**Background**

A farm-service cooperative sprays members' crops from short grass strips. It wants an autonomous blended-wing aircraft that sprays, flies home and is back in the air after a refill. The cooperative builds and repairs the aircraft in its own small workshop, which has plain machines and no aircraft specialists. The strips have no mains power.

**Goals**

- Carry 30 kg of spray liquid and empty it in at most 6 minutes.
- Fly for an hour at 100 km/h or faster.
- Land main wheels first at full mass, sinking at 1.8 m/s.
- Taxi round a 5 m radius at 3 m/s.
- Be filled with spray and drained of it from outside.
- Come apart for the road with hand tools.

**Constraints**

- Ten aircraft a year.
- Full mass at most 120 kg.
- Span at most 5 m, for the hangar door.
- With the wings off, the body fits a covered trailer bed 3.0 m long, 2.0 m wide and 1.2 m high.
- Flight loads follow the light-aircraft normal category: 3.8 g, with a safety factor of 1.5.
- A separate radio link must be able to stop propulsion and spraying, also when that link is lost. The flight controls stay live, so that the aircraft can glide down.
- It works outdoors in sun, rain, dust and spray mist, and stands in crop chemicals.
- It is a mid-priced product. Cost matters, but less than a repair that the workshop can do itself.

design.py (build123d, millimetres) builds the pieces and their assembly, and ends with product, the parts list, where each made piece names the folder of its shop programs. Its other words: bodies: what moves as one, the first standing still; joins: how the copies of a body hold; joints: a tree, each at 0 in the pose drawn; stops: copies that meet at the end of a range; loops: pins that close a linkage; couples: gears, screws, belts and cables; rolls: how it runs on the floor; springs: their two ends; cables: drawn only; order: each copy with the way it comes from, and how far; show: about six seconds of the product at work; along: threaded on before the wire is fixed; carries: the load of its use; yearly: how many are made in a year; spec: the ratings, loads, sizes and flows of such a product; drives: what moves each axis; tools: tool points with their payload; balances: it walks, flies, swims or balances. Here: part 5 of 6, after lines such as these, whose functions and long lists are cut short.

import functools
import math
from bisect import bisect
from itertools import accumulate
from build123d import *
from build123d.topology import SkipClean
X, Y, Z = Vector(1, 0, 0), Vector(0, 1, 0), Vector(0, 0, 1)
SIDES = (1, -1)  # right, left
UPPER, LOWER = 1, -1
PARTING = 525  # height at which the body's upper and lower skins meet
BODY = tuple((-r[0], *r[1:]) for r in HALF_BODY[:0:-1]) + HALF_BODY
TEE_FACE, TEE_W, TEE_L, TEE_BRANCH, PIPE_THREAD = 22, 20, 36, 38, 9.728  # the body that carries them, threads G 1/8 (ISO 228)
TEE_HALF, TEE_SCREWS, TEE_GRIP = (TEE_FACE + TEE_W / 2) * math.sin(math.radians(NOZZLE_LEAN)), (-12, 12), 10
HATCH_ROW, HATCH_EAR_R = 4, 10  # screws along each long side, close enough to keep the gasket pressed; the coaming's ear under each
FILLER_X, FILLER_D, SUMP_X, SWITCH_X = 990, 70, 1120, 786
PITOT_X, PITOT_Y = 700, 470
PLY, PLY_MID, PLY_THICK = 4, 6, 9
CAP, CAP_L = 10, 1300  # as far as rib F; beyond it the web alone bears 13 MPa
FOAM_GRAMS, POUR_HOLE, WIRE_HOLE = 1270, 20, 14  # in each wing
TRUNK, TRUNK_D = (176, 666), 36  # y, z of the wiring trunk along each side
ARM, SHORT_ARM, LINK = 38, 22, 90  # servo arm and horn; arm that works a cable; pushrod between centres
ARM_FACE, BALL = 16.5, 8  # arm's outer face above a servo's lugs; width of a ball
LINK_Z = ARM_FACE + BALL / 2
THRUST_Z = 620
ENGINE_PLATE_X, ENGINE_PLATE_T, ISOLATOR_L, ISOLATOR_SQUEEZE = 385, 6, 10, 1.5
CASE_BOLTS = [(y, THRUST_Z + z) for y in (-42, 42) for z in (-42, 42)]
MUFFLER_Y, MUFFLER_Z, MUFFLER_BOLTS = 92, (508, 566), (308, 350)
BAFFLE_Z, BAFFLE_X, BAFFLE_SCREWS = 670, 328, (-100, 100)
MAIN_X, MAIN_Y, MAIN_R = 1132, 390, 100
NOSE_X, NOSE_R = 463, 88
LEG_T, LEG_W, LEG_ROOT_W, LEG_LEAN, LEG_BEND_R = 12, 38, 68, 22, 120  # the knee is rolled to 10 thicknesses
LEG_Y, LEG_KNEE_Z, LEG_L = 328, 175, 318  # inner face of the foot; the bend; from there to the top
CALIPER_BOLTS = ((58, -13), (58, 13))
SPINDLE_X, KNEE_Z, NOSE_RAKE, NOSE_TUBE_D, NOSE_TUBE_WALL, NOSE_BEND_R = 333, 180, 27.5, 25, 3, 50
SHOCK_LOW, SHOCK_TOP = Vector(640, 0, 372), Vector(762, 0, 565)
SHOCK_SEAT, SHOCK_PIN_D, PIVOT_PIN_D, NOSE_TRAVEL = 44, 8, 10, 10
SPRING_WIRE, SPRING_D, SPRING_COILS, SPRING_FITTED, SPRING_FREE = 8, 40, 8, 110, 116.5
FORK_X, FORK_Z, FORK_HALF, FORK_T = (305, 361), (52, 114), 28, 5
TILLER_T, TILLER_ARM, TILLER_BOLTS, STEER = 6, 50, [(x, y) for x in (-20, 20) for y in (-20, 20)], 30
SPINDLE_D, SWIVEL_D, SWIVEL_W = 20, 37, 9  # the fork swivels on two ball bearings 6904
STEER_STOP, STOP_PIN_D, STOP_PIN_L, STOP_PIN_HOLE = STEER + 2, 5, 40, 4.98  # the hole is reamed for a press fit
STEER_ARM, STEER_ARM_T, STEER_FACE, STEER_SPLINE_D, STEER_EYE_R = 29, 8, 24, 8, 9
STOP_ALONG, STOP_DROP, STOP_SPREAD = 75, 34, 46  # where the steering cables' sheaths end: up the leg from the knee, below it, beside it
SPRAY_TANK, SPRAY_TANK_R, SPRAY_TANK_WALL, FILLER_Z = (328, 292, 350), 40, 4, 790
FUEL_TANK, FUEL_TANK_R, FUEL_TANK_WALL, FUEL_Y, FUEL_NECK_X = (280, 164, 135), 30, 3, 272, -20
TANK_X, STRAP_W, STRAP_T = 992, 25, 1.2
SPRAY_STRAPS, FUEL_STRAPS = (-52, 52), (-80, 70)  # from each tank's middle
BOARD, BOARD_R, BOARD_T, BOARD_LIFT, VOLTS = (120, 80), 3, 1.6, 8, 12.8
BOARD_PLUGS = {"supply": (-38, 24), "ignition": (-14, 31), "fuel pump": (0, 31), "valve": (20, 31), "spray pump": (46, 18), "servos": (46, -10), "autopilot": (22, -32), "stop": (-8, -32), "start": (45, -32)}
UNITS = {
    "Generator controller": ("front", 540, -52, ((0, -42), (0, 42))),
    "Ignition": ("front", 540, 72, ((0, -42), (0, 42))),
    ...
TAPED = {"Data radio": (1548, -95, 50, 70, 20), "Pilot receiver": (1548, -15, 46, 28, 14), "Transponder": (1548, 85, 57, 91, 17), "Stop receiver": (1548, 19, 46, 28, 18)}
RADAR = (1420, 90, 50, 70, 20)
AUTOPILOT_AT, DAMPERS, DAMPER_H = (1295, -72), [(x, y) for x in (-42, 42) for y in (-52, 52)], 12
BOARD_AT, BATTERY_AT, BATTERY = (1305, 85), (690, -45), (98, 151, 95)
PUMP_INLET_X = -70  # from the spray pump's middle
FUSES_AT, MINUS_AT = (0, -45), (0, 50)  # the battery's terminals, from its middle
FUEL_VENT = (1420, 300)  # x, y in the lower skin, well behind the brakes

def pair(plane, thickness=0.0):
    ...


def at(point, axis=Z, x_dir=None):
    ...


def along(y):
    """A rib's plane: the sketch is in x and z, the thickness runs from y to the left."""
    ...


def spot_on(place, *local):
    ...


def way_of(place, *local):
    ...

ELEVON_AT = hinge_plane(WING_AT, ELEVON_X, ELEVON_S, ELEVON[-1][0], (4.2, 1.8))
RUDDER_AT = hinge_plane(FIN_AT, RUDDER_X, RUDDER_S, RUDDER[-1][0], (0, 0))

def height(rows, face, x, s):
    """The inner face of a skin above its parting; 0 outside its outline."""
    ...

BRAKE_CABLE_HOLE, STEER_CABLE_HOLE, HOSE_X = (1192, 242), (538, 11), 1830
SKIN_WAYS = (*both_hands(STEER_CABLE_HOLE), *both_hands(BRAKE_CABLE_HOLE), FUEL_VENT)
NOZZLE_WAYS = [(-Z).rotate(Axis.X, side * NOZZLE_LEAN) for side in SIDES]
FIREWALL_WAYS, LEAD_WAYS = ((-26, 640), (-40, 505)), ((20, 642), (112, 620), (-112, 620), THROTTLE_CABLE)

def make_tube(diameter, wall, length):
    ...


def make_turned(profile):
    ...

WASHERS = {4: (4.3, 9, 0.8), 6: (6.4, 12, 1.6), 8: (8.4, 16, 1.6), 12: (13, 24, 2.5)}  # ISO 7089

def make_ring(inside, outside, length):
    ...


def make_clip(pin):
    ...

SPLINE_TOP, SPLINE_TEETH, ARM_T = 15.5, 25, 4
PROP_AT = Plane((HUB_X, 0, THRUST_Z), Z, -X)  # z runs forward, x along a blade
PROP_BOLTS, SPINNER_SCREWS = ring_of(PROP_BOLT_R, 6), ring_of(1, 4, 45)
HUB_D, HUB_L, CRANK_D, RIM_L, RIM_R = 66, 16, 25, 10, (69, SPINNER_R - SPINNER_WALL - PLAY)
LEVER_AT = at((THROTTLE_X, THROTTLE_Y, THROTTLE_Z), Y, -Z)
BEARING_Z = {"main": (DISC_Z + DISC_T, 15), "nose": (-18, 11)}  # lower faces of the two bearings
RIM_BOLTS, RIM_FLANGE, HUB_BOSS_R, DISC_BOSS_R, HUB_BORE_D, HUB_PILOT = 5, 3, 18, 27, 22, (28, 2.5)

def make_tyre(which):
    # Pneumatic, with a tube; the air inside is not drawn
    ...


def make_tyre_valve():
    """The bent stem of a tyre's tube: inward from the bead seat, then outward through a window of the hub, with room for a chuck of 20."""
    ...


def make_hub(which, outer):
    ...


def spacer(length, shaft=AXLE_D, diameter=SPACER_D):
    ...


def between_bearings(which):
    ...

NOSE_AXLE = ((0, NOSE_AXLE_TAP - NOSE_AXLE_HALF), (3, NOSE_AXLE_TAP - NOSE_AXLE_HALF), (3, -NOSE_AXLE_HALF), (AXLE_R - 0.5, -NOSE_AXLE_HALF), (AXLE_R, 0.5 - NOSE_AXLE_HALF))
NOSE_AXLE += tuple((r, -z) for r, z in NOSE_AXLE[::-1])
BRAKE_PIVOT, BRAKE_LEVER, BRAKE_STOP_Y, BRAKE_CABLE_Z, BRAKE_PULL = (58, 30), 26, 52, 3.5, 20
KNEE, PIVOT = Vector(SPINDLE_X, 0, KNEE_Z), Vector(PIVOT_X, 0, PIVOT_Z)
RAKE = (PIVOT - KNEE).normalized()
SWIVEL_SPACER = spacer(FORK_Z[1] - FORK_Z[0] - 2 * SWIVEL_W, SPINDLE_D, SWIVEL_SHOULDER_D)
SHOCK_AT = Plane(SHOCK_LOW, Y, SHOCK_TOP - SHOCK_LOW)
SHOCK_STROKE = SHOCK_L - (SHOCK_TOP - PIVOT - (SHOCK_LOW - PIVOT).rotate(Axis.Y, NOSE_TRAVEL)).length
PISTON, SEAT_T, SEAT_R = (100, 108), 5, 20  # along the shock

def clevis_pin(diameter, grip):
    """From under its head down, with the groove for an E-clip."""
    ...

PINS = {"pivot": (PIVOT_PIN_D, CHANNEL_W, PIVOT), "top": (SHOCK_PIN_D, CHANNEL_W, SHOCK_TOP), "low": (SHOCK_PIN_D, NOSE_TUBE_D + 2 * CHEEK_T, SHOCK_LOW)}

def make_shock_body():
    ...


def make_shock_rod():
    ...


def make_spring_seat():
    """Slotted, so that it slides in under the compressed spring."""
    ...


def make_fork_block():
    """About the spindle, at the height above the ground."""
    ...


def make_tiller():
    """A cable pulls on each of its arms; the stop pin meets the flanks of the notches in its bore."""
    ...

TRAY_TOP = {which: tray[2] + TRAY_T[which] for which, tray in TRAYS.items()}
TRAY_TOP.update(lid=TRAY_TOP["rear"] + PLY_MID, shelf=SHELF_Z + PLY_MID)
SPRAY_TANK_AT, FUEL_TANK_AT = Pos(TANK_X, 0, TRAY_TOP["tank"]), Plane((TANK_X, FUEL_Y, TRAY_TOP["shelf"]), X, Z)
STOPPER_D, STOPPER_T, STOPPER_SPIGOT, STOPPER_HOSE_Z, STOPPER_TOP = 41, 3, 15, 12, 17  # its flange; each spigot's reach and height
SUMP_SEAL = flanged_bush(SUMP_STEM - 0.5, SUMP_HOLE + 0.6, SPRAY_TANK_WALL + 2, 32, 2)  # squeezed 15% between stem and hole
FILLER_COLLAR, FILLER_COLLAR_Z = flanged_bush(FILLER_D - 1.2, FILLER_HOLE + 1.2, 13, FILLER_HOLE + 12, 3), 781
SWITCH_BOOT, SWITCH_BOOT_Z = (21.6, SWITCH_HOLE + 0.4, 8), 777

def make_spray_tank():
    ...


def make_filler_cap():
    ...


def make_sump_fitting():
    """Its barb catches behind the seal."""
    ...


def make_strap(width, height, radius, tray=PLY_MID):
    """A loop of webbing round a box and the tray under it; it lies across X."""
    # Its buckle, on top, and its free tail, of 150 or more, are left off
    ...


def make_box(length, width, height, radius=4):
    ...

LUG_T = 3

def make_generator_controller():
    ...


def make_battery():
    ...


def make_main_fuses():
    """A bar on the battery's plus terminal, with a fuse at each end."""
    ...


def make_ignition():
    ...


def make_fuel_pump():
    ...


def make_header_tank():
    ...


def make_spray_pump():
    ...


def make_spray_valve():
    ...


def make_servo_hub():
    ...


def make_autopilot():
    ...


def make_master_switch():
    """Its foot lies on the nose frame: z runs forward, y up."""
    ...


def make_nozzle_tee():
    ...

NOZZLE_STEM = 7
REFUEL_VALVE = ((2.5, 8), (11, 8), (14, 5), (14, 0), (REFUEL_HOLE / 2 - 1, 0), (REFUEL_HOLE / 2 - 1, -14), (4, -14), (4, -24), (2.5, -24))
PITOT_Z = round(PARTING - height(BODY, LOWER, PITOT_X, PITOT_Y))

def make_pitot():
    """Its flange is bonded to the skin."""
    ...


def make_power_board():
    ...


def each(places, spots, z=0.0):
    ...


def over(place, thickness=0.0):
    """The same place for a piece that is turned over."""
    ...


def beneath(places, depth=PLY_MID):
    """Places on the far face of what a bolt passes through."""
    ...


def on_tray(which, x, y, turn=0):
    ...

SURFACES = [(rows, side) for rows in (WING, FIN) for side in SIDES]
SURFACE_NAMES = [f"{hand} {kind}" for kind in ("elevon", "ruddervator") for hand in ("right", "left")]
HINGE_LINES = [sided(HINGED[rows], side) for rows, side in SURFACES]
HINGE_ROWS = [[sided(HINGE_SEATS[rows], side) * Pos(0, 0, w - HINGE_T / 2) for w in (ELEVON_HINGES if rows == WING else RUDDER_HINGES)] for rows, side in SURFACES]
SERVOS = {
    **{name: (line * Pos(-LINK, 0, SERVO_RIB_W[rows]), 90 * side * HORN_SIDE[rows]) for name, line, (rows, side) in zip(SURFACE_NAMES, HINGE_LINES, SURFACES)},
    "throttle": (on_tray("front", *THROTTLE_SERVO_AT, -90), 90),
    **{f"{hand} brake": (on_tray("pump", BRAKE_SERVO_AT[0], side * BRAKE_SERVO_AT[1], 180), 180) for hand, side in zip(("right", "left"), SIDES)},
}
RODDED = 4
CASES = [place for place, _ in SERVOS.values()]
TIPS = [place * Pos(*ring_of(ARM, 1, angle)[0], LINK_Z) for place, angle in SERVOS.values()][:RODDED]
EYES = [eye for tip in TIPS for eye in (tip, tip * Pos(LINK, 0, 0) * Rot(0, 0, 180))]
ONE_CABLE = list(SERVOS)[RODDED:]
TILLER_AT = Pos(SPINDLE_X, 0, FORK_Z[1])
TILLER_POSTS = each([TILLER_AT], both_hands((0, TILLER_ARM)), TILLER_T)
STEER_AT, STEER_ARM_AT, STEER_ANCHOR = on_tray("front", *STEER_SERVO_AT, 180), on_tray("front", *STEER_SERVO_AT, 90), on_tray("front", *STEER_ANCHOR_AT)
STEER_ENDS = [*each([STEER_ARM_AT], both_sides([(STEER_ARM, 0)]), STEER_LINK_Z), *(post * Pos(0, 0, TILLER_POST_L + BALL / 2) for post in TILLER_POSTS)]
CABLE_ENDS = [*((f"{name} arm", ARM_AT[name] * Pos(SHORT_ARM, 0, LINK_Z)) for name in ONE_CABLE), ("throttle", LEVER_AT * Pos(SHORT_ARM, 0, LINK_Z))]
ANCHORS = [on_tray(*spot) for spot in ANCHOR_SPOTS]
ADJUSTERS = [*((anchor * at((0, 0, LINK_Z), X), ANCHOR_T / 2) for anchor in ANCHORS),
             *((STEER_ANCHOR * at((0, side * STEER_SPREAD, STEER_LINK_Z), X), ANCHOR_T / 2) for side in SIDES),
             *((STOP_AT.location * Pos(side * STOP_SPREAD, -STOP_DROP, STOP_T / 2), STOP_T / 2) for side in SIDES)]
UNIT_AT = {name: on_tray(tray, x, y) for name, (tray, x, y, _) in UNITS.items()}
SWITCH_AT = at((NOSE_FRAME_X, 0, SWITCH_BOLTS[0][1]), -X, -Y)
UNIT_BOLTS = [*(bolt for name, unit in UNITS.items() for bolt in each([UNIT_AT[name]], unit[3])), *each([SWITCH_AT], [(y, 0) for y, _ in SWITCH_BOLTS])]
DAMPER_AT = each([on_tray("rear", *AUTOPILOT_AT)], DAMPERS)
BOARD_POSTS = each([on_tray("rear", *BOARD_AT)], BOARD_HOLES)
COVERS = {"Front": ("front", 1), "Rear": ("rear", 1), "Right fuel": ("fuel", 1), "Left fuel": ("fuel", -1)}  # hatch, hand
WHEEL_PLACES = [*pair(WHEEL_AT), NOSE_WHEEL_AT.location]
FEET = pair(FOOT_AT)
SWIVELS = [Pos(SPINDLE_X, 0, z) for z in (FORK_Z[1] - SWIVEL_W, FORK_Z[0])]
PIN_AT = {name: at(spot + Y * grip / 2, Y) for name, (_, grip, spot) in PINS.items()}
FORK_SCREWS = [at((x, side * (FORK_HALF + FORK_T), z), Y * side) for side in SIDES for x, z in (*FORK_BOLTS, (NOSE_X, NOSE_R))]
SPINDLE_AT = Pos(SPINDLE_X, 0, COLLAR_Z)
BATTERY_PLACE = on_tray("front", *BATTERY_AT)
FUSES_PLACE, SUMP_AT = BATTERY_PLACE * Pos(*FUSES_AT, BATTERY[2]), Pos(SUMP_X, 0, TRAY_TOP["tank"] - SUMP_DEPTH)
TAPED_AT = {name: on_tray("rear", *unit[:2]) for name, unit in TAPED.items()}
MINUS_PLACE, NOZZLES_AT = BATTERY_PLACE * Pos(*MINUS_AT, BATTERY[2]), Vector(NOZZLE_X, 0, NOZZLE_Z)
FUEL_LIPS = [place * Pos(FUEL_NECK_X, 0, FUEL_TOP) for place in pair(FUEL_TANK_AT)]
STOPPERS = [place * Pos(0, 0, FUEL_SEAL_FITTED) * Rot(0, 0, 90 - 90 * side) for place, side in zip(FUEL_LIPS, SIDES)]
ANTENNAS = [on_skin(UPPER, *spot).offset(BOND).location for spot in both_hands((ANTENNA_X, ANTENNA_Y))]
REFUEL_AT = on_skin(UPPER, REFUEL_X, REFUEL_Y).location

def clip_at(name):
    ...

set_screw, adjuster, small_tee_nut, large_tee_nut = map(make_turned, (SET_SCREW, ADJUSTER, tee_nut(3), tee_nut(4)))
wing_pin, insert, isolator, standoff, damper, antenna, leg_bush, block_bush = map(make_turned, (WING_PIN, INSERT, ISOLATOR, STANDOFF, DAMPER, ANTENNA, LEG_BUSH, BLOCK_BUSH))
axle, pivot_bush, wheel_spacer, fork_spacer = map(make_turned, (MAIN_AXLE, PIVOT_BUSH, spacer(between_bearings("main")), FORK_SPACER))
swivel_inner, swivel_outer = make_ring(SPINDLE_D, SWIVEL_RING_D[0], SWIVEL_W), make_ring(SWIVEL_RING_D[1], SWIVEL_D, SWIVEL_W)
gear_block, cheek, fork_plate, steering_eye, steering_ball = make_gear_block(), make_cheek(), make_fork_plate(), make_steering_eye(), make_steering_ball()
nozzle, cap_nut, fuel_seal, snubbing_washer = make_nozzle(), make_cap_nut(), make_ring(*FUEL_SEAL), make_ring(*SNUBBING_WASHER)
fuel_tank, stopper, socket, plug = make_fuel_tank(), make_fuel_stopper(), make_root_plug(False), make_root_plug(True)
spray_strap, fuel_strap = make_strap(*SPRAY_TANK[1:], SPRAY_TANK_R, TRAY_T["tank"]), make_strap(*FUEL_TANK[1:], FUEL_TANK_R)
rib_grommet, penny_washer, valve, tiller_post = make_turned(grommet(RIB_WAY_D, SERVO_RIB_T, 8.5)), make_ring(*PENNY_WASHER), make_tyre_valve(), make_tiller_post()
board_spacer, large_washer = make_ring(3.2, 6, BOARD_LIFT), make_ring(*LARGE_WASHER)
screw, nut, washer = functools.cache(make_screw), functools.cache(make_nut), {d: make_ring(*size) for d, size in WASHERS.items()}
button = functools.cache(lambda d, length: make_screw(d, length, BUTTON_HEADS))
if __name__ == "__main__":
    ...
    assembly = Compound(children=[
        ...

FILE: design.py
        PIN_AT["top"] * make_turned(clevis_pin(*PINS["top"][:2])),  # Upper shock pin-1
        PIN_AT["low"] * make_turned(clevis_pin(*PINS["low"][:2])),  # Lower shock pin-1
        clip_at("pivot") * make_clip(PIVOT_PIN_D),  # Pivot clip-1
        *[clip_at(name) * make_clip(SHOCK_PIN_D) for name in ("top", "low")],  # Shock clip
        SHOCK_AT.location * make_shock_body(),  # Shock body-1
        SHOCK_AT.location * make_shock_rod(),  # Shock rod-1
        SHOCK_AT.location * Pos(0, 0, SHOCK_SEAT - SEAT_T) * make_spring_seat(),  # Spring seat-1
        SHOCK_AT.location * Pos(0, 0, SHOCK_SEAT) * make_tube(SPRING_D, SPRING_WIRE, SPRING_FITTED),  # Shock spring-1
        Pos(SPINDLE_X, 0, 0) * make_fork_block(),  # Fork block-1
        TILLER_AT * make_tiller(),  # Tiller-1
        *[place * button(5, 16) for place in each([TILLER_AT], TILLER_BOLTS, TILLER_T)],  # Tiller screw
        *[place * tiller_post for place in TILLER_POSTS],  # Tiller post
        *[place * button(6, 16) for place in beneath(TILLER_POSTS, TILLER_T)],  # Tiller post screw
        *[place * swivel_inner for place in SWIVELS],  # Swivel inner ring
        *[place * swivel_outer for place in SWIVELS],  # Swivel outer ring
        SWIVELS[1] * Pos(0, 0, SWIVEL_W) * make_turned(SWIVEL_SPACER),  # Swivel spacer-1
        over(SWIVELS[1]) * washer[12],  # Spindle washer-1
        over(SWIVELS[1], -WASHERS[12][2]) * nut(12),  # Spindle nut-1
        *[Pos(NOSE_X, 0, NOSE_R) * along(y).location * fork_plate for y in (FORK_HALF + FORK_T, -FORK_HALF)],  # Fork plate
        *[place * button(6, 16) for place in FORK_SCREWS],  # Fork screw
        WHEEL_PLACES[2] * make_turned(NOSE_AXLE),  # Nose axle-1
        WHEEL_PLACES[2] * make_tyre("nose"),  # Nose tyre-1
        WHEEL_PLACES[2] * make_tyre_valve(),  # Nose tyre valve-1
        WHEEL_PLACES[2] * make_hub("nose", True),  # Nose outer hub-1
        over(WHEEL_PLACES[2]) * make_hub("nose", False),  # Nose inner hub-1
        WHEEL_PLACES[2] * Pos(0, 0, -BEARING_Z["nose"][1]) * make_turned(spacer(between_bearings("nose"))),  # Nose wheel spacer-1
        *[WHEEL_PLACES[2] * Pos(0, 0, z) * fork_spacer for z in (-FORK_HALF, -BEARING_Z["nose"][0])],  # Fork spacer

        SPRAY_TANK_AT * make_spray_tank(),  # Spray tank-1
        Pos(FILLER_X, 0, FILLER_Z) * make_filler_cap(),  # Filler cap-1
        Pos(FILLER_X, 0, FILLER_COLLAR_Z) * make_turned(FILLER_COLLAR),  # Filler collar-1
        over(SUMP_AT) * make_turned(SUMP_SEAL),  # Sump seal-1
        SUMP_AT * make_sump_fitting(),  # Sump fitting-1
        *[SPRAY_TANK_AT * Pos(x, 0, 0) * spray_strap for x in SPRAY_STRAPS],  # Spray tank strap
        *[place * fuel_tank for place in pair(FUEL_TANK_AT)],  # Fuel tank
        *[place * stopper for place in STOPPERS],  # Fuel stopper
        *[place * fuel_seal for place in FUEL_LIPS],  # Fuel seal
        *[place * cap_nut for place in FUEL_LIPS],  # Fuel cap nut
        REFUEL_AT * make_turned(REFUEL_VALVE),  # Refuelling valve-1
        *[place * Pos(x, 0, 0) * fuel_strap for place in pair(FUEL_TANK_AT) for x in FUEL_STRAPS],  # Fuel tank strap
        *[at(NOZZLES_AT + way * TEE_FACE, way) * nozzle for way in NOZZLE_WAYS],  # Nozzle
        Pos(NOZZLES_AT) * make_nozzle_tee(),  # Nozzle tee-1
        *[over(Pos(NOZZLES_AT + X * x), -TEE_HALF - TEE_GRIP) * button(4, 16) for x in TEE_SCREWS],  # Tee screw
        UNIT_AT["Generator controller"] * make_generator_controller(),  # Generator controller-1
        UNIT_AT["Ignition"] * make_ignition(),  # Ignition-1
        UNIT_AT["Fuel pump"] * make_fuel_pump(),  # Fuel pump-1
        UNIT_AT["Header tank"] * make_header_tank(),  # Header tank-1
        UNIT_AT["Spray pump"] * make_spray_pump(),  # Spray pump-1
        UNIT_AT["Spray valve"] * make_spray_valve(),  # Spray valve-1
        UNIT_AT["Servo hub"] * make_servo_hub(),  # Servo hub-1
        SWITCH_AT * make_master_switch(),  # Master switch-1
        Pos(SWITCH_X, 0, SWITCH_BOOT_Z) * make_ring(*SWITCH_BOOT),  # Switch boot-1
        *[place * Pos(0, 0, LUG_T) * screw(4, 10) for place in UNIT_BOLTS],  # Unit bolt
        *[place * large_tee_nut for place in beneath(UNIT_BOLTS)],  # Unit nut
        BATTERY_PLACE * make_battery(),  # Battery-1
        FUSES_PLACE * make_main_fuses(),  # Main fuses-1
        MINUS_PLACE * make_ring(6.6, 16, LUG_T),  # Minus lugs-1
        *[place * Pos(0, 0, LUG_T) * screw(6, 12) for place in (FUSES_PLACE, MINUS_PLACE)],  # Terminal screw
        BATTERY_PLACE * Rot(0, 0, 90) * make_strap(BATTERY[0], BATTERY[2], 0),  # Battery strap-1
        *[place * damper for place in DAMPER_AT],  # Damper
        *[place * large_tee_nut for place in beneath(DAMPER_AT)],  # Damper nut
        on_tray("rear", *AUTOPILOT_AT) * Pos(0, 0, DAMPER_H) * make_autopilot(),  # Autopilot-1
        *[place * Pos(0, 0, DAMPER_H + LUG_T) * nut(4) for place in DAMPER_AT],  # Autopilot nut
        on_tray("rear", *BOARD_AT) * Pos(0, 0, BOARD_LIFT) * make_power_board(),  # Power board-1
        *[place * board_spacer for place in BOARD_POSTS],  # Board spacer
        *[place * Pos(0, 0, BOARD_LIFT + BOARD_T) * screw(3, 16) for place in BOARD_POSTS],  # Board screw
        *[place * small_tee_nut for place in beneath(BOARD_POSTS)],  # Board nut
        TAPED_AT["Data radio"] * make_box(*TAPED["Data radio"][2:]),  # Data radio-1
        TAPED_AT["Pilot receiver"] * make_box(*TAPED["Pilot receiver"][2:]),  # Pilot receiver-1
        TAPED_AT["Transponder"] * make_box(*TAPED["Transponder"][2:]),  # Transponder-1
        TAPED_AT["Stop receiver"] * make_box(*TAPED["Stop receiver"][2:]),  # Stop receiver-1
        over(on_tray("pump", *RADAR[:2]), -PLY_MID) * make_box(*RADAR[2:]),  # Radar altimeter-1
        *[place * antenna for place in ANTENNAS],  # Satellite antenna
        Pos(PITOT_X, PITOT_Y, PITOT_Z) * make_pitot(),  # Pitot tube-1
    ])


# ================================================================ the product
def xyz(v):
    return [round(c, 4) for c in Vector(v)]


def copies(name, count=1, batch=1):
    """The copies of a piece; with batch, the so-manyth lot of that count."""
    return [f"{name}-{k + 1}" for k in range(count * (batch - 1), count * batch)]


def one(*names, number=1):
    return [f"{name}-{number}" for name in names]


def made(material, finish, *names):
    return {name: {"folder": name.lower().replace(" ", "_"), "material": material, "finish": finish} for name in names}


def standard(name, *uses):
    return {use: {"bought": name} for use in uses}


def bought(name, material, finish, grams, threads=()):
    return {"bought": name, "material": material, "finish": finish, "grams": grams, **({"threads": list(threads)} if threads else {})}


def thread(d, start, way, depth, male=False):
    return {"male": male, "d": d, "pitch": {3: 0.5, 4: 0.7, 5: 0.8, 6: 1, 8: 1.25, PIPE_THREAD: 0.907}[d], "from": xyz(start), "to": xyz(Vector(start) + Vector(way) * depth)}


HANDS = {1: "Right", -1: "Left"}
WHITE, GREY, ORANGE, BLACK = "#f1f1ee paint", "#a4a6a9 paint", "#e8680f paint", "black paint"
ALUMINIUM, STEEL = "aluminium 6061-T6", "structural steel S355"
WING_RIB_NAMES, ELEVON_NAMES, RUDDER_NAMES = ([f"{name} {letter}" for letter in letters] for name, letters in (("Wing rib", "ABCDEFG"), ("Elevon", "ABCD"), ("Ruddervator", "AB")))
FRAME_NAMES = ("Nose frame", "Main frame", "Deck frame")
TAIL_FRAME_NAMES = ("Front tail frame", "Middle tail frame", "Rear tail frame")
TRAY_NAMES = ("Front tray", "Tank floor", "Pump floor", "Rear tray")
ENGINE = "two-stroke aero motor, flat twin 215 cc 15 kW, with starter-generator, crank sensor, head temperature probes and a throttle sprung to idle"
SERVO = "servo 40 x 20 x 41, 7.4 V 5.2 A, 6.1 N m, steel gears, sealed"
STEER_SERVO = "servo 65 x 30 x 46, 12 V 8 A, 15 N m, steel gears, sealed"
SWIVEL = "sealed deep groove ball bearing 6904-2RS, 20 x 37 x 9"
MAIN_TYRE, NOSE_TYRE = (f"pneumatic tyre {size} with tube and bent valve, {bar} bar" for size, bar in (("200 x 50 (50-94)", 3.5), ("7 x 1 3/4 (47-93)", 2.5)))
SHOCK = "shock absorber 228 x 17, oil damped"
ENGINE_THREADS = [*(thread(6, (ENGINE_PLATE_X, y, z - THRUST_Z), -X, 12) for y, z in CASE_BOLTS),
                  *(thread(5, (x, side * MUFFLER_Y, MUFFLER_Z[1] - THRUST_Z), Z, 15) for side in SIDES for x in MUFFLER_BOLTS),
                  *(thread(4, (BAFFLE_X, y, BAFFLE_Z - THRUST_Z), -Z, 10) for y in BAFFLE_SCREWS)]

PIECES = {
    **made("ASA", WHITE, "Upper skin", *(f"{hand} upper wing skin" for hand in HANDS.values())),
    **made("ASA", GREY, "Lower skin", *(f"{hand} lower wing skin" for hand in HANDS.values())),
    **made("ASA", ORANGE, "Tail deck", *(f"{hand} {face} fin skin" for hand in HANDS.values() for face in ("inner", "outer"))),
    **made("PA12", WHITE, *(f"{name} hatch" for name in COVERS), "Right cowl", "Left cowl", "Front fairing", "Rear fairing", "Spinner"),
    **made("PA12", GREY, "Right wing tip", "Left wing tip", "Right wing servo cover", "Left wing servo cover", *ELEVON_NAMES),
    **made("PA12", ORANGE, "Fin cap", "Right fin servo cover", "Left fin servo cover", *RUDDER_NAMES),
    **made("PA12", "white plastic", *(f"{name} coaming" for name in COVERS), "Fin socket", "Cable anchor", "Steering anchor"),
    **made("plywood", "plywood", "Keel", "Root rib", "Firewall", "Nose frame", "Deck frame", *TAIL_FRAME_NAMES, *TRAY_NAMES, "Tray lid", "Fuel shelf", *WING_RIB_NAMES,
           "Main spar", "Spar doubler", "Rear spar", "Fin spar", "Lower fin rib", "Upper fin rib", "Shelf bearer", "Wing nose strip", "Body nose strip"),
    **made(ALUMINIUM, "aluminium", "Main frame", "Joiner angle", "Wing socket", "Wing pin", "Lock collar", "Wing servo rib", "Fin servo rib", "Hinge", "Lock hinge", "Elevon horn", "Ruddervator horn",
           "Cowl post", "Nut plate", "Drag plate", "Engine plate", "Standoff", "Spinner backplate", "Crush plate", "Gear bridge", "Gear block", "Nose gear channel", "Fork block", "Fork plate",
           "Main outer hub", "Main inner hub", "Nose outer hub", "Nose inner hub", "Main wheel spacer", "Nose wheel spacer", "Fork spacer", "Tiller", "Tiller post",
           "Swivel spacer", "Steering nut plate"),
    **made("aluminium 5052-H32", "aluminium", "Baffle", "Spar bracket", "Root bracket"),
    **made("aluminium 7075-T6", "aluminium", "Right main leg", "Left main leg", "Wing joiner", "Fin tube", "Cross tube"),
    **made("stainless steel 304", "stainless steel", "Fire shield", "Elevon hinge pin", "Ruddervator hinge pin", "Pushrod", "Nose axle", "Pivot pin", "Upper shock pin", "Lower shock pin"),
    **made("stainless steel 420", "stainless steel", "Brake disc"),
    **made("alloy steel 42CrMo4", "blackened steel", "Main axle", "Leg bush", "Block bush"),
    **made(STEEL, BLACK, "Nose leg", "Spindle", "Cable stop", "Cheek", "Pivot sleeve"),
    **made("spring steel", BLACK, "Shock spring"),
    **made("HDPE", "white plastic", "Spray tank", "Fuel tank"),
    **made("FR4", "green", "Power board"),

    **standard("ISO4762 M3x6", "Arm screw", "Servo screw"), **standard("ISO4762 M3x12", "Link screw", "Nipple screw", "Servo bolt"), **standard("ISO4026 M3x4", "Hinge set screw"),
    **standard("ISO4762 M3x10", "Hinge screw"), **standard("ISO4762 M3x16", "Board screw"), **standard("ISO4762 M4x10", "Unit bolt", "Steering arm screw"),
    **standard("ISO4762 M4x16", "Post screw", "Steering servo bolt"), **standard("ISO4762 M5x16", "Rim bolt", "Steering screw"), **standard("ISO4762 M5x70", "Muffler bolt"),
    **standard("ISO4762 M6x12", "Terminal screw"), **standard("ISO4762 M6x16", "Engine bolt", "Wing lock screw", "Angle bolt"),
    **standard("ISO4762 M6x20", "Caliper bolt", "Channel bolt", "Rib bolt"), **standard("ISO4762 M6x25", "Bracket bolt"), **standard("ISO4762 M6x55", "Propeller bolt"),
    **standard("ISO4762 M8x30", "Block bolt"), **standard("ISO4762 M8x35", "Leg bolt"), **standard("ISO4762 M8x90", "Mount bolt"),
    **standard("ISO7380 M4x8", "Baffle screw"), **standard("ISO7380 M4x10", "Spinner screw"), **standard("ISO7380 M4x12", "Hatch screw", "Lid screw"),
    **standard("ISO7380 M4x16", "Cowl screw", "Tee screw"), **standard("ISO7380 M5x10", "Disc screw"), **standard("ISO7380 M5x16", "Tiller screw"),
    **standard("ISO7380 M6x16", "Fork screw", "Tiller post screw"), **standard("ISO7380 M6x20", "Angle screw"), **standard("ISO7380 M8x16", "Drag screw"),
    **standard("ISO4035 M8", "Adjuster nut"), **standard("ISO10511 M4", "Autopilot nut"), **standard("ISO7040 M6", "Channel nut", "Bracket nut", "Rib nut", "Angle nut", "Angle screw nut"),
    **standard("ISO7040 M8", "Isolator nut"), **standard("ISO7040 M12", "Axle nut", "Wheel nut", "Spindle nut"),
    **standard("ISO7089 M4", "Post washer"), **standard("ISO7089 M6", "Channel washer", "Bracket washer", "Rib washer", "Angle washer"), **standard("ISO7089 M8", "Block washer"),
    **standard("ISO7089 M12", "Axle washer", "Spindle washer"), **standard("INSERT M4x8", "Hatch insert"),
    **standard("DIN6799 8", "Pivot clip"), **standard("DIN6799 6", "Shock clip"), **standard("BEARING 6902", "Bearing inner ring", "Bearing outer ring"),
    "Steering stop pin": bought(f"hardened stainless dowel pin ISO 8734 {STOP_PIN_D} x {STOP_PIN_L}", "stainless steel 420", "stainless steel", 6),
    "Mount washer": bought("large washer ISO 7093 8.4 x 24 x 2", "steel", "zinc steel", 6),
    "Snubbing washer": bought("extra large washer ISO 7094 9 x 28 x 3", "steel", "zinc steel", 13),
    "Hinge washer": bought("penny washer 3.2 x 12 x 1", "steel", "zinc steel", 0.8),
    "Spar cap": bought(f"pultruded carbon bar {CAP} x {CAP} x {CAP_L}", "carbon fibre", "black plastic", 201),
    **{f"{hand} wing foam": bought("two-part polyurethane pouring resin that rises to a rigid closed-cell foam of 24 kg/m3", "rigid polyurethane resin", "#e6dcb4 plastic", FOAM_GRAMS) for hand in HANDS.values()},
    **{f"{name} gasket": bought("self-adhesive EPDM foam tape 6 x 3", "foam", "black rubber", 4) for name in COVERS},
    **{f"{hand} {name}": bought("self-adhesive aluminised glass heat shield mat, 1 mm, 550 C", "fabric", finish, 22) for hand in HANDS.values() for name, finish in (("cowl liner", "aluminium"), ("belly shield", GREY))},
    **{name: bought(f"pronged tee nut M{d} x 5.5", "steel", "zinc steel", 0.5 * d, [thread(d, (0, 0, 1), -Z, PLY_MID + 0.5)])
       for name, d in (("Unit nut", 4), ("Damper nut", 4), ("Lid nut", 4), ("Board nut", 3))},

    "Engine": bought(ENGINE, "aluminium", "aluminium", 6900, ENGINE_THREADS),
    "Crankshaft": bought(ENGINE, "steel", "steel", 1100, (thread(6, (x, y, 0), -Z, HUB_L) for x, y in PROP_BOLTS)),
    "Throttle lever": bought(ENGINE, "steel", "zinc steel", 20, [thread(3, (SHORT_ARM, 0, ARM_FACE), -Z, ARM_T)]),
    **{f"{hand} muffler": bought(f"muffler for a 215 cc twin, {hand.lower()}", "aluminium", "aluminium", 280) for hand in HANDS.values()},
    "Isolator": bought("cushion of a two-piece bolt-through mount, 30 x 11.5 with a 22 spigot, tight on a 14 sleeve, for petrol and 200 C, 55 Shore A", "rubber FKM", "black rubber", 12),
    "Propeller": bought("carbon propeller, two blades, 880 x 356", "carbon fibre", "#8d9092 paint", 420),
    "Servo": bought(SERVO, "aluminium", "black paint", 79),
    "Servo output": bought(SERVO, "steel", "steel", 2, [thread(3, (0, 0, SPLINE_TOP), -Z, 8)]),
    "Servo arm": bought("servo arm 25T, 38 mm, tapped M3", "aluminium", "#c0281e paint", 6, [thread(3, (ARM, 0, ARM_FACE), -Z, ARM_T)]),
    "Short servo arm": bought("servo arm 25T, 22 mm, tapped M3", "aluminium", "#c0281e paint", 4, [thread(3, (SHORT_ARM, 0, ARM_FACE), -Z, ARM_T)]),
    "Steering servo": bought(STEER_SERVO, "aluminium", "black paint", 168),
    "Steering output": bought(STEER_SERVO, "steel", "steel", 7, [thread(4, (0, 0, STEER_FACE - 2), -Z, 11)]),
    "Double servo arm": bought("double servo arm 25T on 8 mm, 2 x 29 mm, tapped M5", "aluminium", "#c0281e paint", 20, (thread(5, (side * STEER_ARM, 0, STEER_FACE), -Z, STEER_ARM_T) for side in SIDES)),
    "Steering eye": bought("ball-jointed eye for a lined control cable, 5 mm bore", "steel", "zinc steel", 8),
    "Steering ball": bought("ball-jointed eye for a lined control cable, 5 mm bore", "steel", "steel", 4),
    "Cable adjuster": bought("sheath end M8 x 30 for a 5 mm control cable", "brass", "brass", 7, [thread(8, (0, 0, -15), Z, 30, True)]),
    "Link eye": bought("ball link M4, 3 mm bore", "aluminium", "black paint", 3, [thread(4, (24, 0, 0), -X, 15)]),
    "Link ball": bought("ball link M4, 3 mm bore", "steel", "steel", 2),
    "Cable nipple": bought("ball-jointed eye for a control cable, 3 mm bore", "brass", "brass", 3),
    "Nipple ball": bought("ball-jointed eye for a control cable, 3 mm bore", "steel", "steel", 2),
    "Main tyre": bought(MAIN_TYRE, "rubber", "black rubber", 430),
    "Tyre valve": bought(MAIN_TYRE, "brass", "brass", 8),
    "Nose tyre": bought(NOSE_TYRE, "rubber", "black rubber", 330),
    "Nose tyre valve": bought(NOSE_TYRE, "brass", "brass", 8),
    **{f"{hand} caliper": bought("cable brake caliper for a 100 x 2 disc", "aluminium", "black paint", 130, (thread(6, (x, y, 0), -Z, 14) for x, y in CALIPER_BOLTS)) for hand in HANDS.values()},
    "Brake lever": bought("cable brake caliper for a 100 x 2 disc", "steel", "blackened steel", 20),
    "Shock body": bought(SHOCK, "aluminium", "black paint", 200),
    "Shock rod": bought(SHOCK, "steel", "chrome", 70),
    "Spring seat": bought("slotted spring clip 40 x 8 x 5", "steel", "zinc steel", 40),
    "Swivel inner ring": bought(SWIVEL, "steel", "steel", 14),
    "Swivel outer ring": bought(SWIVEL, "steel", "steel", 22),
    "Pivot bush": bought("flanged plain bush 10 x 12 x 12", "phosphor bronze", "bronze", 4),
    "Filler cap": bought("vented tank plug 62 mm", "rubber EPDM", "black rubber", 80),
    "Filler collar": bought("flanged grommet 84 x 13, 70 bore", "rubber EPDM", "black rubber", 45),
    "Switch boot": bought("grommet sleeve 26 x 8, 22 bore", "rubber EPDM", "black rubber", 2),
    "Refuelling valve": bought("dry-break refuelling coupling for 5 mm hose, panel mounting", "aluminium", "aluminium", 25),
    "Header tank": bought("header tank 0.25 l with air trap and felt pick-up", "HDPE", "white plastic", 90),
    "Sump fitting": bought("tank outlet, 20 mm barbed stem, with strainer, drain cap and 12 mm push-in socket", "PP", "black plastic", 50),
    "Sump seal": bought("flanged tank grommet 26 x 6, 20 bore", "rubber EPDM", "black rubber", 3),
    "Fuel stopper": bought("flanged insert for a GL 45 neck with dip tube, inlet, two 5 mm ways and 5 V level probe", "acetal (POM)", "black plastic", 45),
    "Fuel seal": bought("flat gasket 32 x 41 x 2 for petrol", "rubber NBR", "black rubber", 1.5),
    "Fuel cap nut": bought("open-top screw cap GL 45 with a 32 aperture", "PBT-GF30", "#c0281e plastic", 18),
    "Firewall grommet": bought("fireproof flanged grommet 18 x 10.5, 13 bore", "silicone", "black rubber", 2),
    "Lead grommet": bought("fireproof flanged grommet 11 x 10.5, 5 bore", "silicone", "black rubber", 1),
    "Rib grommet": bought("grommet 11 x 3, 8.5 bore", "rubber", "black rubber", 0.7),
    "Frame grommet": bought("grommet 40 x 3, 36 bore", "rubber", "black rubber", 4),
    "Cable bush": bought("grommet sleeve 14 x 12, 10.5 bore", "rubber", "black rubber", 1),
    "Spray tank strap": bought("webbing strap 25 x 1500 with buckle", "fabric", "black fabric", 60),
    "Fuel tank strap": bought("webbing strap 25 x 750 with buckle", "fabric", "black fabric", 36),
    "Battery strap": bought("webbing strap 25 x 600 with buckle", "fabric", "black fabric", 31),
    "Nozzle": bought("80 degree flat fan nozzle on a 48 mm body, G 1/8, with anti-drip valve and a cap nut that sets its tip, 3 l/min at 4 bar", "PA6", "black plastic", 15, [thread(PIPE_THREAD, (0, 0, 0), -Z, NOZZLE_STEM, True)]),
    "Nozzle tee": bought("double nozzle body, two G 1/8 sockets at 90 degrees and a 12 mm push-in branch, 10 bar", "PA6", "black plastic", 55,
                         [*(thread(PIPE_THREAD, way * TEE_FACE, -way, NOZZLE_STEM + 2) for way in NOZZLE_WAYS), *(thread(4, (x, 0, -TEE_HALF), Z, 9) for x in TEE_SCREWS)]),
    "Generator controller": bought("starter-generator controller, 14.4 V 25 A charging, 80 A cranking while its isolated 5 V start input is fed", "aluminium", "black paint", 480),
    "Ignition": bought("twin CDI ignition 12 V 1.2 A with speed and head temperature output", "aluminium", "aluminium", 190),
    "Fuel pump": bought("fuel pump 12 V 1 A with filter and shut-off valve", "aluminium", "black paint", 240),
    "Spray pump": bought("diaphragm pump 12 V 5 A, 6 l/min, 6 bar", "PP", "black plastic", 1100),
    "Spray valve": bought("solenoid valve 12 V 0.5 A, normally closed, with flow meter", "PP", "black plastic", 260),
    "Servo hub": bought("servo distributor, 12 V in, 7.4 V 20 A out, 40 A peak, 12 channels, one at 12 V 10 A, with an override input", "aluminium", "#c0281e paint", 150),
    "Master switch": bought("battery master switch 12 V, two poles of 100 A", "PA6", "black plastic", 160),
    "Battery": bought("LiFePO4 starter battery 12.8 V 12 Ah, 200 A, with protection and thermistor", "ABS", "black plastic", 1800, (thread(6, (*spot, BATTERY[2]), -Z, 11) for spot in (FUSES_AT, MINUS_AT))),
    "Minus lugs": bought("two ring terminals M6, for 10 and 4 mm2", "copper", "copper", 4),
    "Main fuses": bought("covered battery terminal fuse bar with fuses of 80 A and 30 A", "PA6", "black plastic", 70),
    "Autopilot": bought("autopilot 128 x 70 x 84, 12 V 29 W, with a backup supply input, isolated outputs and input, inertial units, barometer and air data", "aluminium", "dark grey paint", 750),
    "Damper": bought("rubber damper 14 x 12 with M4 studs", "rubber", "black rubber", 6, (thread(4, (0, 0, 0), -Z, 10, True), thread(4, (0, 0, DAMPER_H), Z, 10, True))),
    "Board spacer": bought("nylon spacer 3.2 x 6 x 8", "PA6", "white plastic", 0.2),
    "Data radio": bought("data radio 900 MHz 1 W with antenna", "aluminium", "black paint", 80),
    "Pilot receiver": bought("pilot's receiver 2.4 GHz", "ABS", "black plastic", 20),
    "Stop receiver": bought("remote stop receiver 868 MHz, 12 V 0.1 A, with a relay contact that opens on a stop or a lost link", "ABS", "#c0281e plastic", 35),
    "Transponder": bought("transponder 91 x 57 x 17", "aluminium", "black paint", 76),
    "Radar altimeter": bought("radar altimeter 24 GHz 5 V", "ABS", "black plastic", 90),
    "Satellite antenna": bought("satellite receiver with compass, 5 V", "ABS", "black plastic", 40),
    "Pitot tube": bought("pitot-static tube on a mast", "aluminium", "aluminium", 22),
    "Root socket": bought("keyed blind-mate socket, 6 poles 15 A, its insert floating 1 mm", "PA6", "#2f7d3b plastic", 6),
    "Root plug": bought("keyed plug, 6 poles 15 A", "PA6", "#2f7d3b plastic", 6),
    "Tip light": bought("LED strobe light 7.4 V 2 W, white", "PC", "clear", 5),
}

# ---------------------------------------------------------------- what moves
WHEEL_NAMES = ("right wheel", "left wheel", "nose wheel")
DRIVEN = {name: k + 1 for k, name in enumerate(SERVOS)}


def ends_on(body):
    """The control cables' ends on a body."""
    return [f"{name}-{k}" for k, (on, _) in enumerate(CABLE_ENDS, 1) if on == body for name in ("Cable nipple", "Nipple ball", "Nipple screw")]


def steering_ends(batch):
    """The steering cables' ends on the servo's arm (1) or on the tiller (2)."""
    return [copy for name in ("Steering eye", "Steering ball", "Steering screw") for copy in copies(name, 2, batch)]


def arm_of(name):
    return f"Servo arm-{DRIVEN[name]}" if name in SURFACE_NAMES else f"Short servo arm-{ONE_CABLE.index(name) + 1}"


BODIES = {
    "airframe": ["Lower skin-1"],
    "propeller": [*one("Crankshaft", "Spinner backplate", "Propeller", "Crush plate", "Spinner"), *copies("Propeller bolt", 6), *copies("Spinner screw", 4)],
    **{f"{name} arm": [*one("Servo output", "Arm screw", number=k), arm_of(name), *(one("Link ball", "Link screw", number=2 * k - 1) if k <= RODDED else ends_on(f"{name} arm"))]
       for name, k in DRIVEN.items()},
    **{f"{name} rod": [f"Pushrod-{k}", *copies("Link eye", 2, k)] for name, k in DRIVEN.items() if k <= RODDED},
    **{name: [*one(*((*ELEVON_NAMES, "Elevon horn") if k <= 2 else (*RUDDER_NAMES, "Ruddervator horn")), number=2 - k % 2), *one("Link ball", "Link screw", number=2 * k)]
       for k, name in enumerate(SURFACE_NAMES, 1)},
    "throttle": ["Throttle lever-1", *ends_on("throttle")],
    "steering arm": [*one("Steering output", "Steering arm screw", "Double servo arm"), *steering_ends(1)],
    "right brake": ["Brake lever-1"],
    "left brake": ["Brake lever-2"],
    "nose leg": [*one("Nose leg", "Spindle", "Steering stop pin", "Cable stop", "Pivot sleeve", "Lower shock pin", "Spindle washer", "Spindle nut", "Swivel spacer"), *copies("Cheek", 2), *copies("Pivot bush", 2), "Shock clip-2",
                 *copies("Swivel inner ring", 2), *copies("Cable adjuster", len(ADJUSTERS))[-2:], *copies("Adjuster nut", 2 * len(ADJUSTERS))[-4:]],
    "shock": one("Shock body", "Shock spring"),
    "shock rod": one("Shock rod", "Spring seat"),
    "fork": [*one("Fork block", "Tiller", "Nose axle", "Nose wheel spacer"), *steering_ends(2), *copies("Fork screw", len(FORK_SCREWS)), *copies("Tiller screw", 4), *copies("Bearing inner ring", 2, 3),
             *(copy for name in ("Tiller post", "Tiller post screw", "Swivel outer ring", "Fork plate", "Fork spacer") for copy in copies(name, 2))],
    **{name: [*(one("Main tyre", "Tyre valve", "Main outer hub", "Main inner hub", "Brake disc", number=k) + copies("Disc screw", 6, k) if k < 3 else one("Nose tyre", "Nose tyre valve", "Nose outer hub", "Nose inner hub")),
              *copies("Bearing outer ring", 2, k), *copies("Rim bolt", RIM_BOLTS, k)] for k, name in enumerate(WHEEL_NAMES, 1)},
}


def joint(name, moves, point, axis, limits=None, on="airframe", kind="hinge"):
    return {"name": name, "type": kind, "on": on, "moves": moves, "at": xyz(point), "axis": xyz(axis), **({"range": list(limits)} if limits else {})}


def axis_of(place):
    return way_of(place, Z)


SURFACE_RANGES = ((-25, 20), (-25, 20), (-20, 20), (-20, 20))  # trailing edge up is negative
THROTTLE_RANGE = (-37.5, 37.5)

# The brake levers squeeze the discs by cams and pads inside the bought calipers, which are not drawn
JOINTS = [
    joint("propeller", "propeller", PROP_AT.origin, -X),
    *(joint(name, name, line.position, axis_of(line) * side, limits) for name, line, (_, side), limits in zip(SURFACE_NAMES, HINGE_LINES, SURFACES, SURFACE_RANGES)),
    joint("throttle", "throttle", spot_on(LEVER_AT, 0, 0, ARM_FACE), -Y, THROTTLE_RANGE),
    joint("nose leg", "nose leg", PIVOT, Y, (0, NOSE_TRAVEL)),
    joint("steering", "fork", SPINDLE_AT.position, Z, (-STEER_STOP, STEER_STOP), on="nose leg"),
    joint("shock", "shock", SHOCK_TOP, Y),
    joint("shock rod", "shock rod", SHOCK_LOW, SHOCK_AT.z_dir, (0, round(SHOCK_STROKE, 2)), on="shock", kind="slide"),
    *(joint(name, name, wheel.position, Y, on=on) for name, wheel, on in zip(WHEEL_NAMES, WHEEL_PLACES, ("airframe", "airframe", "fork"))),
    *(joint(f"{HANDS[side].lower()} brake", f"{HANDS[side].lower()} brake", spot_on(foot, BRAKE_PIVOT[0], side * BRAKE_PIVOT[1], 0), Y, (0, BRAKE_PULL)) for foot, side in zip(FEET, SIDES)),
    *(joint(f"{name} arm", f"{name} arm", spot_on(case, 0, 0, ARM_FACE), axis_of(case)) for name, case in zip(SERVOS, CASES)),
    joint("steering arm", "steering arm", spot_on(STEER_AT, 0, 0, STEER_FACE), Z, [round(way * STEER_STOP * TILLER_ARM / STEER_ARM, 2) for way in (-1, 1)]),
    *(joint(f"{name} rod", f"{name} rod", tip.position, axis_of(tip), on=f"{name} arm") for name, tip in zip(SERVOS, TIPS)),
]
STOPS = {**dict.fromkeys(("nose leg", "shock rod"), one("Shock rod", "Shock body")), "steering": one("Tiller", "Steering stop pin")}
LOOPS = [*({"between": [f"{name} rod", name], "at": xyz(eye.position), "axis": xyz(axis_of(eye))} for name, eye in zip(SERVOS, EYES[1::2])),
         {"between": ["shock rod", "nose leg"], "at": xyz(SHOCK_LOW), "axis": xyz(Y)}]
# Servo degrees for each degree of the joint, at mid travel; the steering servo really turns 60 degrees for 30 at the fork
RATIOS = {"throttle": 1, "steering": TILLER_ARM / STEER_ARM, "right brake": BRAKE_LEVER / SHORT_ARM, "left brake": BRAKE_LEVER / SHORT_ARM}
COUPLES = [{"follows": f"{name} arm", "drive": name, "ratio": sense * ratio, "cable": True} for (name, ratio), sense in zip(RATIOS.items(), (1, 1, -1, 1))]
SERVO_RATING, STEER_RATING, ENGINE_RPM = (2, 6.1, 430), (5, 15, 285), 5500  # N m for good and at stall, and degrees a second


def servo_drive(name, by, rated, peak, speed):
    ratio = RATIOS.get(name, 1)
    return {"joint": name, "by": by, "rated": round(rated * ratio, 2), "peak": round(peak * ratio, 2), "speed": round(speed / ratio)}


DRIVES = [{"joint": "propeller", "by": ["Engine-1", "Crankshaft-1"], "rated": 26, "peak": 28, "speed": 6 * ENGINE_RPM},
          *(servo_drive(name, one("Servo", "Servo output", number=k), *SERVO_RATING) for name, k in DRIVEN.items()),
          servo_drive("steering", one("Steering servo", "Steering output"), *STEER_RATING)]


# ---------------------------------------------------------------- joins
def joined(how, firsts, seconds):
    return [[a, b, how] for a in firsts for b in seconds]


def in_pairs(how, firsts, seconds):
    return [[a, b, how] for a, b in zip(firsts, seconds)]


def hinges_of(k):
    """Those of the so-manyth control surface."""
    before = sum(len(row) - 1 for row in HINGE_ROWS[:k - 1])
    return [*(f"Hinge-{before + n}" for n in range(1, len(HINGE_ROWS[k - 1]))), f"Lock hinge-{k}"]


def wing_joins(side, k):
    hand, own = HANDS[side], functools.partial(one, number=k)
    skins, spars, ribs = one(f"{hand} upper wing skin", f"{hand} lower wing skin"), own("Main spar", "Rear spar"), own(*WING_RIB_NAMES)
    lengths, hinges = own(*ELEVON_NAMES), hinges_of(k)
    return [*joined("glue", ribs, spars), *joined("glue", skins, [*ribs, *spars, *own("Wing servo rib"), f"{hand} wing tip-1"]), [*skins, "glue"],
            *joined("glue", own("Wing socket"), ribs[:3]), *joined("glue", ribs[:1], [*copies("Wing pin", 2, k), *own("Root plug")]), *joined("glue", own("Lock collar"), own("Wing socket", "Wing rib B")),
            *joined("glue", spars[:1], [*copies("Spar cap", 2, k), *copies("Spar doubler", 2, k), *own("Root bracket", "Spar bracket")]), [*own("Root bracket"), ribs[0], "glue"],
            *joined("glue", own("Spar bracket"), [ribs[2], *own("Wing socket")]), *joined("glue", skins, [f"{hand} wing foam-1"]),
            *joined("glue", own("Wing nose strip"), [*ribs[:-1], *skins]), *joined("glue", spars[1:], [*hinges, *own("Wing servo rib")]),
            *in_pairs("glue", lengths, lengths[1:]), [lengths[2], *own("Elevon horn"), "glue"],
            [f"{hand} wing tip-1", *own("Tip light"), "glue"], [skins[1], f"{hand} wing servo cover-1", "glue"]]


def fin_joins(side, k):
    hand, own = HANDS[side], functools.partial(one, number=k)
    skins, ribs = one(f"{hand} inner fin skin", f"{hand} outer fin skin"), own("Lower fin rib", "Upper fin rib", "Fin servo rib")
    return [*joined("glue", own("Fin spar"), [*ribs, *hinges_of(k + 2)]), *joined("glue", skins, [*ribs, *own("Fin spar", "Fin cap")]), [*skins, "glue"],
            *joined("glue", own("Fin tube"), [*ribs[:2], *own("Fin socket")]),
            *joined("glue", own("Ruddervator A"), own("Ruddervator B", "Ruddervator horn")), [skins[0], f"{hand} fin servo cover-1", "glue"]]


KEELS, ROOT_RIBS, FRAMES = copies("Keel", 2), copies("Root rib", 2), one("Firewall", *FRAME_NAMES)
COAMINGS, GASKETS, LIDS = ([f"{name} {kind}-1" for name in COVERS] for kind in ("coaming", "gasket", "hatch"))
FIREWALL_GROMMETS = [*copies("Firewall grommet", len(FIREWALL_WAYS)), *copies("Lead grommet", len(LEAD_WAYS))]
# The upper skin is also bonded to a narrow land of the deck frame, and the fins' roots are filleted to the deck; neither is listed
# Screws without a lock nut take threadlocker, and the nozzles' threads take sealing tape; neither is drawn
JOINS = [
    *joined("glue", KEELS, [*FRAMES, *one("Front tail frame", *TRAY_NAMES, "Wing joiner")]), *in_pairs("glue", KEELS, copies("Fuel shelf", 2)),
    *joined("glue", ROOT_RIBS, one("Nose frame", "Main frame", "Wing joiner")), *in_pairs("glue", ROOT_RIBS, copies("Root socket", 2)),
    *joined("glue", copies("Joiner angle", 4), ["Wing joiner-1"]), *in_pairs("glue", copies("Joiner angle", 4), [wood for woods in zip(ROOT_RIBS, KEELS) for wood in woods]),
    *joined("glue", copies("Fin socket", 2), one(*TAIL_FRAME_NAMES[:2])), ["Fire shield-1", "Firewall-1", "glue"],
    *joined("glue", one("Lower skin", "Upper skin"), [*KEELS, *ROOT_RIBS, *FRAMES[:-1]]), *joined("glue", one("Lower skin", "Tail deck"), one("Deck frame", *TAIL_FRAME_NAMES)),
    *joined("glue", ["Tail deck-1"], KEELS), *joined("glue", ["Upper skin-1"], [*COAMINGS, *copies("Satellite antenna", 2), "Refuelling valve-1"]),
    *in_pairs("glue", COAMINGS, GASKETS), *in_pairs("glue", one("Right cowl", "Left cowl"), one("Right cowl liner", "Left cowl liner")),
    *in_pairs("glue", copies("Shelf bearer", 4), one(*2 * ["Nose frame"], *2 * ["Main frame"])), *in_pairs("glue", copies("Shelf bearer", 4), 2 * copies("Fuel shelf", 2)),
    *in_pairs("glue", copies("Body nose strip", 2), ROOT_RIBS), *joined("glue", copies("Body nose strip", 2), one("Lower skin", "Upper skin")),
    *joined("glue", ["Lower skin-1"], one("Upper skin", "Tail deck", "Front fairing", "Rear fairing", "Pitot tube", "Right belly shield", "Left belly shield")),
    ["Rear fairing-1", "Front fairing-1", "glue"], *joined("glue", copies("Cross tube", 2), [*KEELS, "Nose gear channel-1"]), *joined("glue", copies("Drag plate", 2), ["Nose frame-1"]),
    *(join for name in ("Nut plate", "Cable anchor") for join in in_pairs("glue", copies(name, 3), one("Front tray", *2 * ["Pump floor"]))),
    *joined("glue", ["Front tray-1"], one("Steering nut plate", "Steering anchor")),
    ["Pump floor-1", "Radar altimeter-1", "glue"], *joined("glue", ["Rear tray-1"], one(*TAPED)),
    *(join for k, side in enumerate(SIDES, 1) for join in wing_joins(side, k) + fin_joins(side, k)),
    *(join for k, coaming in enumerate(COAMINGS, 1) for join in joined("press", [coaming], copies("Hatch insert", 2 * HATCH_ROW, k))),
    *in_pairs("press", copies("Unit nut", len(UNIT_BOLTS)), [*4 * ["Front tray-1"], *4 * ["Fuel shelf-2"], *6 * ["Pump floor-1"], *2 * ["Tray lid-1"], *2 * ["Nose frame-1"]]),
    *joined("press", ["Rear tray-1"], [*copies("Damper nut", 4), *copies("Board nut", 4), *copies("Lid nut", 2)]),
    *joined("weld", ["Nose leg-1"], [*one("Spindle", "Cable stop"), *copies("Cheek", 2)]), *joined("weld", ["Pivot sleeve-1"], copies("Cheek", 2)),
    *joined("press", ["Pivot sleeve-1"], copies("Pivot bush", 2)), *joined("press", ["Fork block-1"], copies("Swivel outer ring", 2)), ["Spindle-1", "Steering stop pin-1", "press"],
    *in_pairs("press", copies("Bearing outer ring", 6), ["Main inner hub-1", "Main outer hub-1", "Main inner hub-2", "Main outer hub-2", "Nose inner hub-1", "Nose outer hub-1"]),
    *joined("press", ["Spray tank-1"], one("Filler cap", "Filler collar", "Sump seal")), ["Sump seal-1", "Sump fitting-1", "press"],
    *joined("tie", copies("Spray tank strap", 2), one("Spray tank", "Tank floor")), ["Battery strap-1", "Battery-1", "tie"], ["Battery strap-1", "Front tray-1", "linked"],
    *(join for k in (1, 2) for how, name in (("tie", "Fuel tank"), ("linked", "Fuel shelf")) for join in joined(how, copies("Fuel tank strap", 2, k), one(name, number=k))),
    *in_pairs("glue", [*copies("Main tyre", 2), "Nose tyre-1"], [*copies("Tyre valve", 2), "Nose tyre valve-1"]),
    ["Spring seat-1", "Shock rod-1", "clamp"], *joined("press", ["Lower skin-1"], copies("Cable bush", len(SKIN_WAYS))),
    *joined("press", ["Firewall-1"], FIREWALL_GROMMETS), *joined("press", ["Upper skin-1"], one("Filler collar", "Switch boot")),
]


# ---------------------------------------------------------------- cables and hoses
def lead(d, finish, *corners):
    """A cable along these corners, each rounded to 3.5 diameters. A body's name among them holds from there on."""
    body, marks = "airframe", []
    for corner in corners:
        if isinstance(corner, str):
            body = corner
        else:
            marks.append((body, Vector(corner)))
    ways = [(b - a).normalized() for (_, a), (_, b) in zip(marks, marks[1:])]
    through = [(*marks[0], ways[0])]
    for (body, corner), u, v in zip(marks[1:], ways, ways[1:]):
        reach = 3.5 * d * math.tan(math.radians(u.get_angle(v)) / 2)
        through += [(body, corner - u * reach, u), (body, corner + v * reach, v)] if reach > 0.4 else [(body, corner, u)]
    return {"d": d, "finish": finish, "through": [[body, xyz(point), xyz(way)] for body, point, way in (*through, (*marks[-1], ways[-1]))]}


def wire(d, *corners):
    return lead(d, "black rubber", *corners)


def mirrored(side, *corners):
    return [corner if isinstance(corner, str) else Vector(corner) + Y * (side - 1) * Vector(corner).Y for corner in corners]


def from_board(plug, z):
    """Straight up from one of the power board's plugs."""
    x, y = (a + b for a, b in zip(BOARD_AT, BOARD_PLUGS[plug]))
    return (x, y, TRAY_TOP["rear"] + BOARD_LIFT + BOARD_T), (x, y, z)


def from_hub(x, y, z):
    return (x, y, TRAY_TOP["lid"] + 18), (x, y, z)


def onto(x, y, high, low):
    return (x, y, high), (x, y, low)


def on_elevon(*local):
    return spot_on(ELEVON_AT.location, *local)


def on_rudder(*local):
    return spot_on(RUDDER_AT.location, *local)


def petrol(d, *corners):
    return lead(d, "#d9c94a plastic", *corners)


def in_trunk(side, out, up, *xs):
    """Points of one lead's place in a side's wiring trunk."""
    return [(x, side * (TRUNK[0] + out), TRUNK[1] + up) for x in xs]


def steering_cable(side, k):
    """From one end of the servo's arm to the same side of the tiller."""
    (x, y), (_, lane, z), stop = STEER_CABLE_HOLE, ADJUSTERS[len(ANCHORS) + k][0].position, ADJUSTERS[k - 2][0].position
    return wire(5, "steering arm", STEER_ENDS[k].position - X * STEER_EYE_R, "airframe", (650, lane, z), (590, lane, z), (585, lane, 560), *onto(x, side * y, 450, 388), "nose leg",
                (515, side * 22, 330), (540, side * STOP_SPREAD, 256), stop + RAKE * 60, stop + RAKE * 18, stop - RAKE * 16, "fork", STEER_ENDS[2 + k].position + X * STEER_EYE_R)


BRAKE_CABLE_X, BRAKE_CABLE_Y = MAIN_X + BRAKE_PIVOT[0] - BRAKE_LEVER, LEG_Y + LEG_T - BRAKE_CABLE_Z
THROTTLE_ANCHOR_X, BRAKE_ANCHOR_X = ANCHORS[0].position.X, ANCHORS[1].position.X
VENT_Z = PARTING - height(BODY, LOWER, *FUEL_VENT) - 8
INLET_X, VALVE_X = UNITS["Spray pump"][1] + PUMP_INLET_X, UNITS["Spray valve"][1]
FRONT_CABLE_Z, PUMP_CABLE_Z, SERVO_FOOT = TRAY_TOP["front"] + LINK_Z, TRAY_TOP["pump"] + LINK_Z, -28
NECK_X, NECK_Z, FUEL_UNIT_Y = TANK_X + FUEL_NECK_X, STOPPERS[0].position.Z + STOPPER_HOSE_Z, UNITS["Fuel pump"][2]
MM2_10, MM2_4 = 6.5, 4.5  # single silicone cores of 10 and 4 mm2, over their insulation
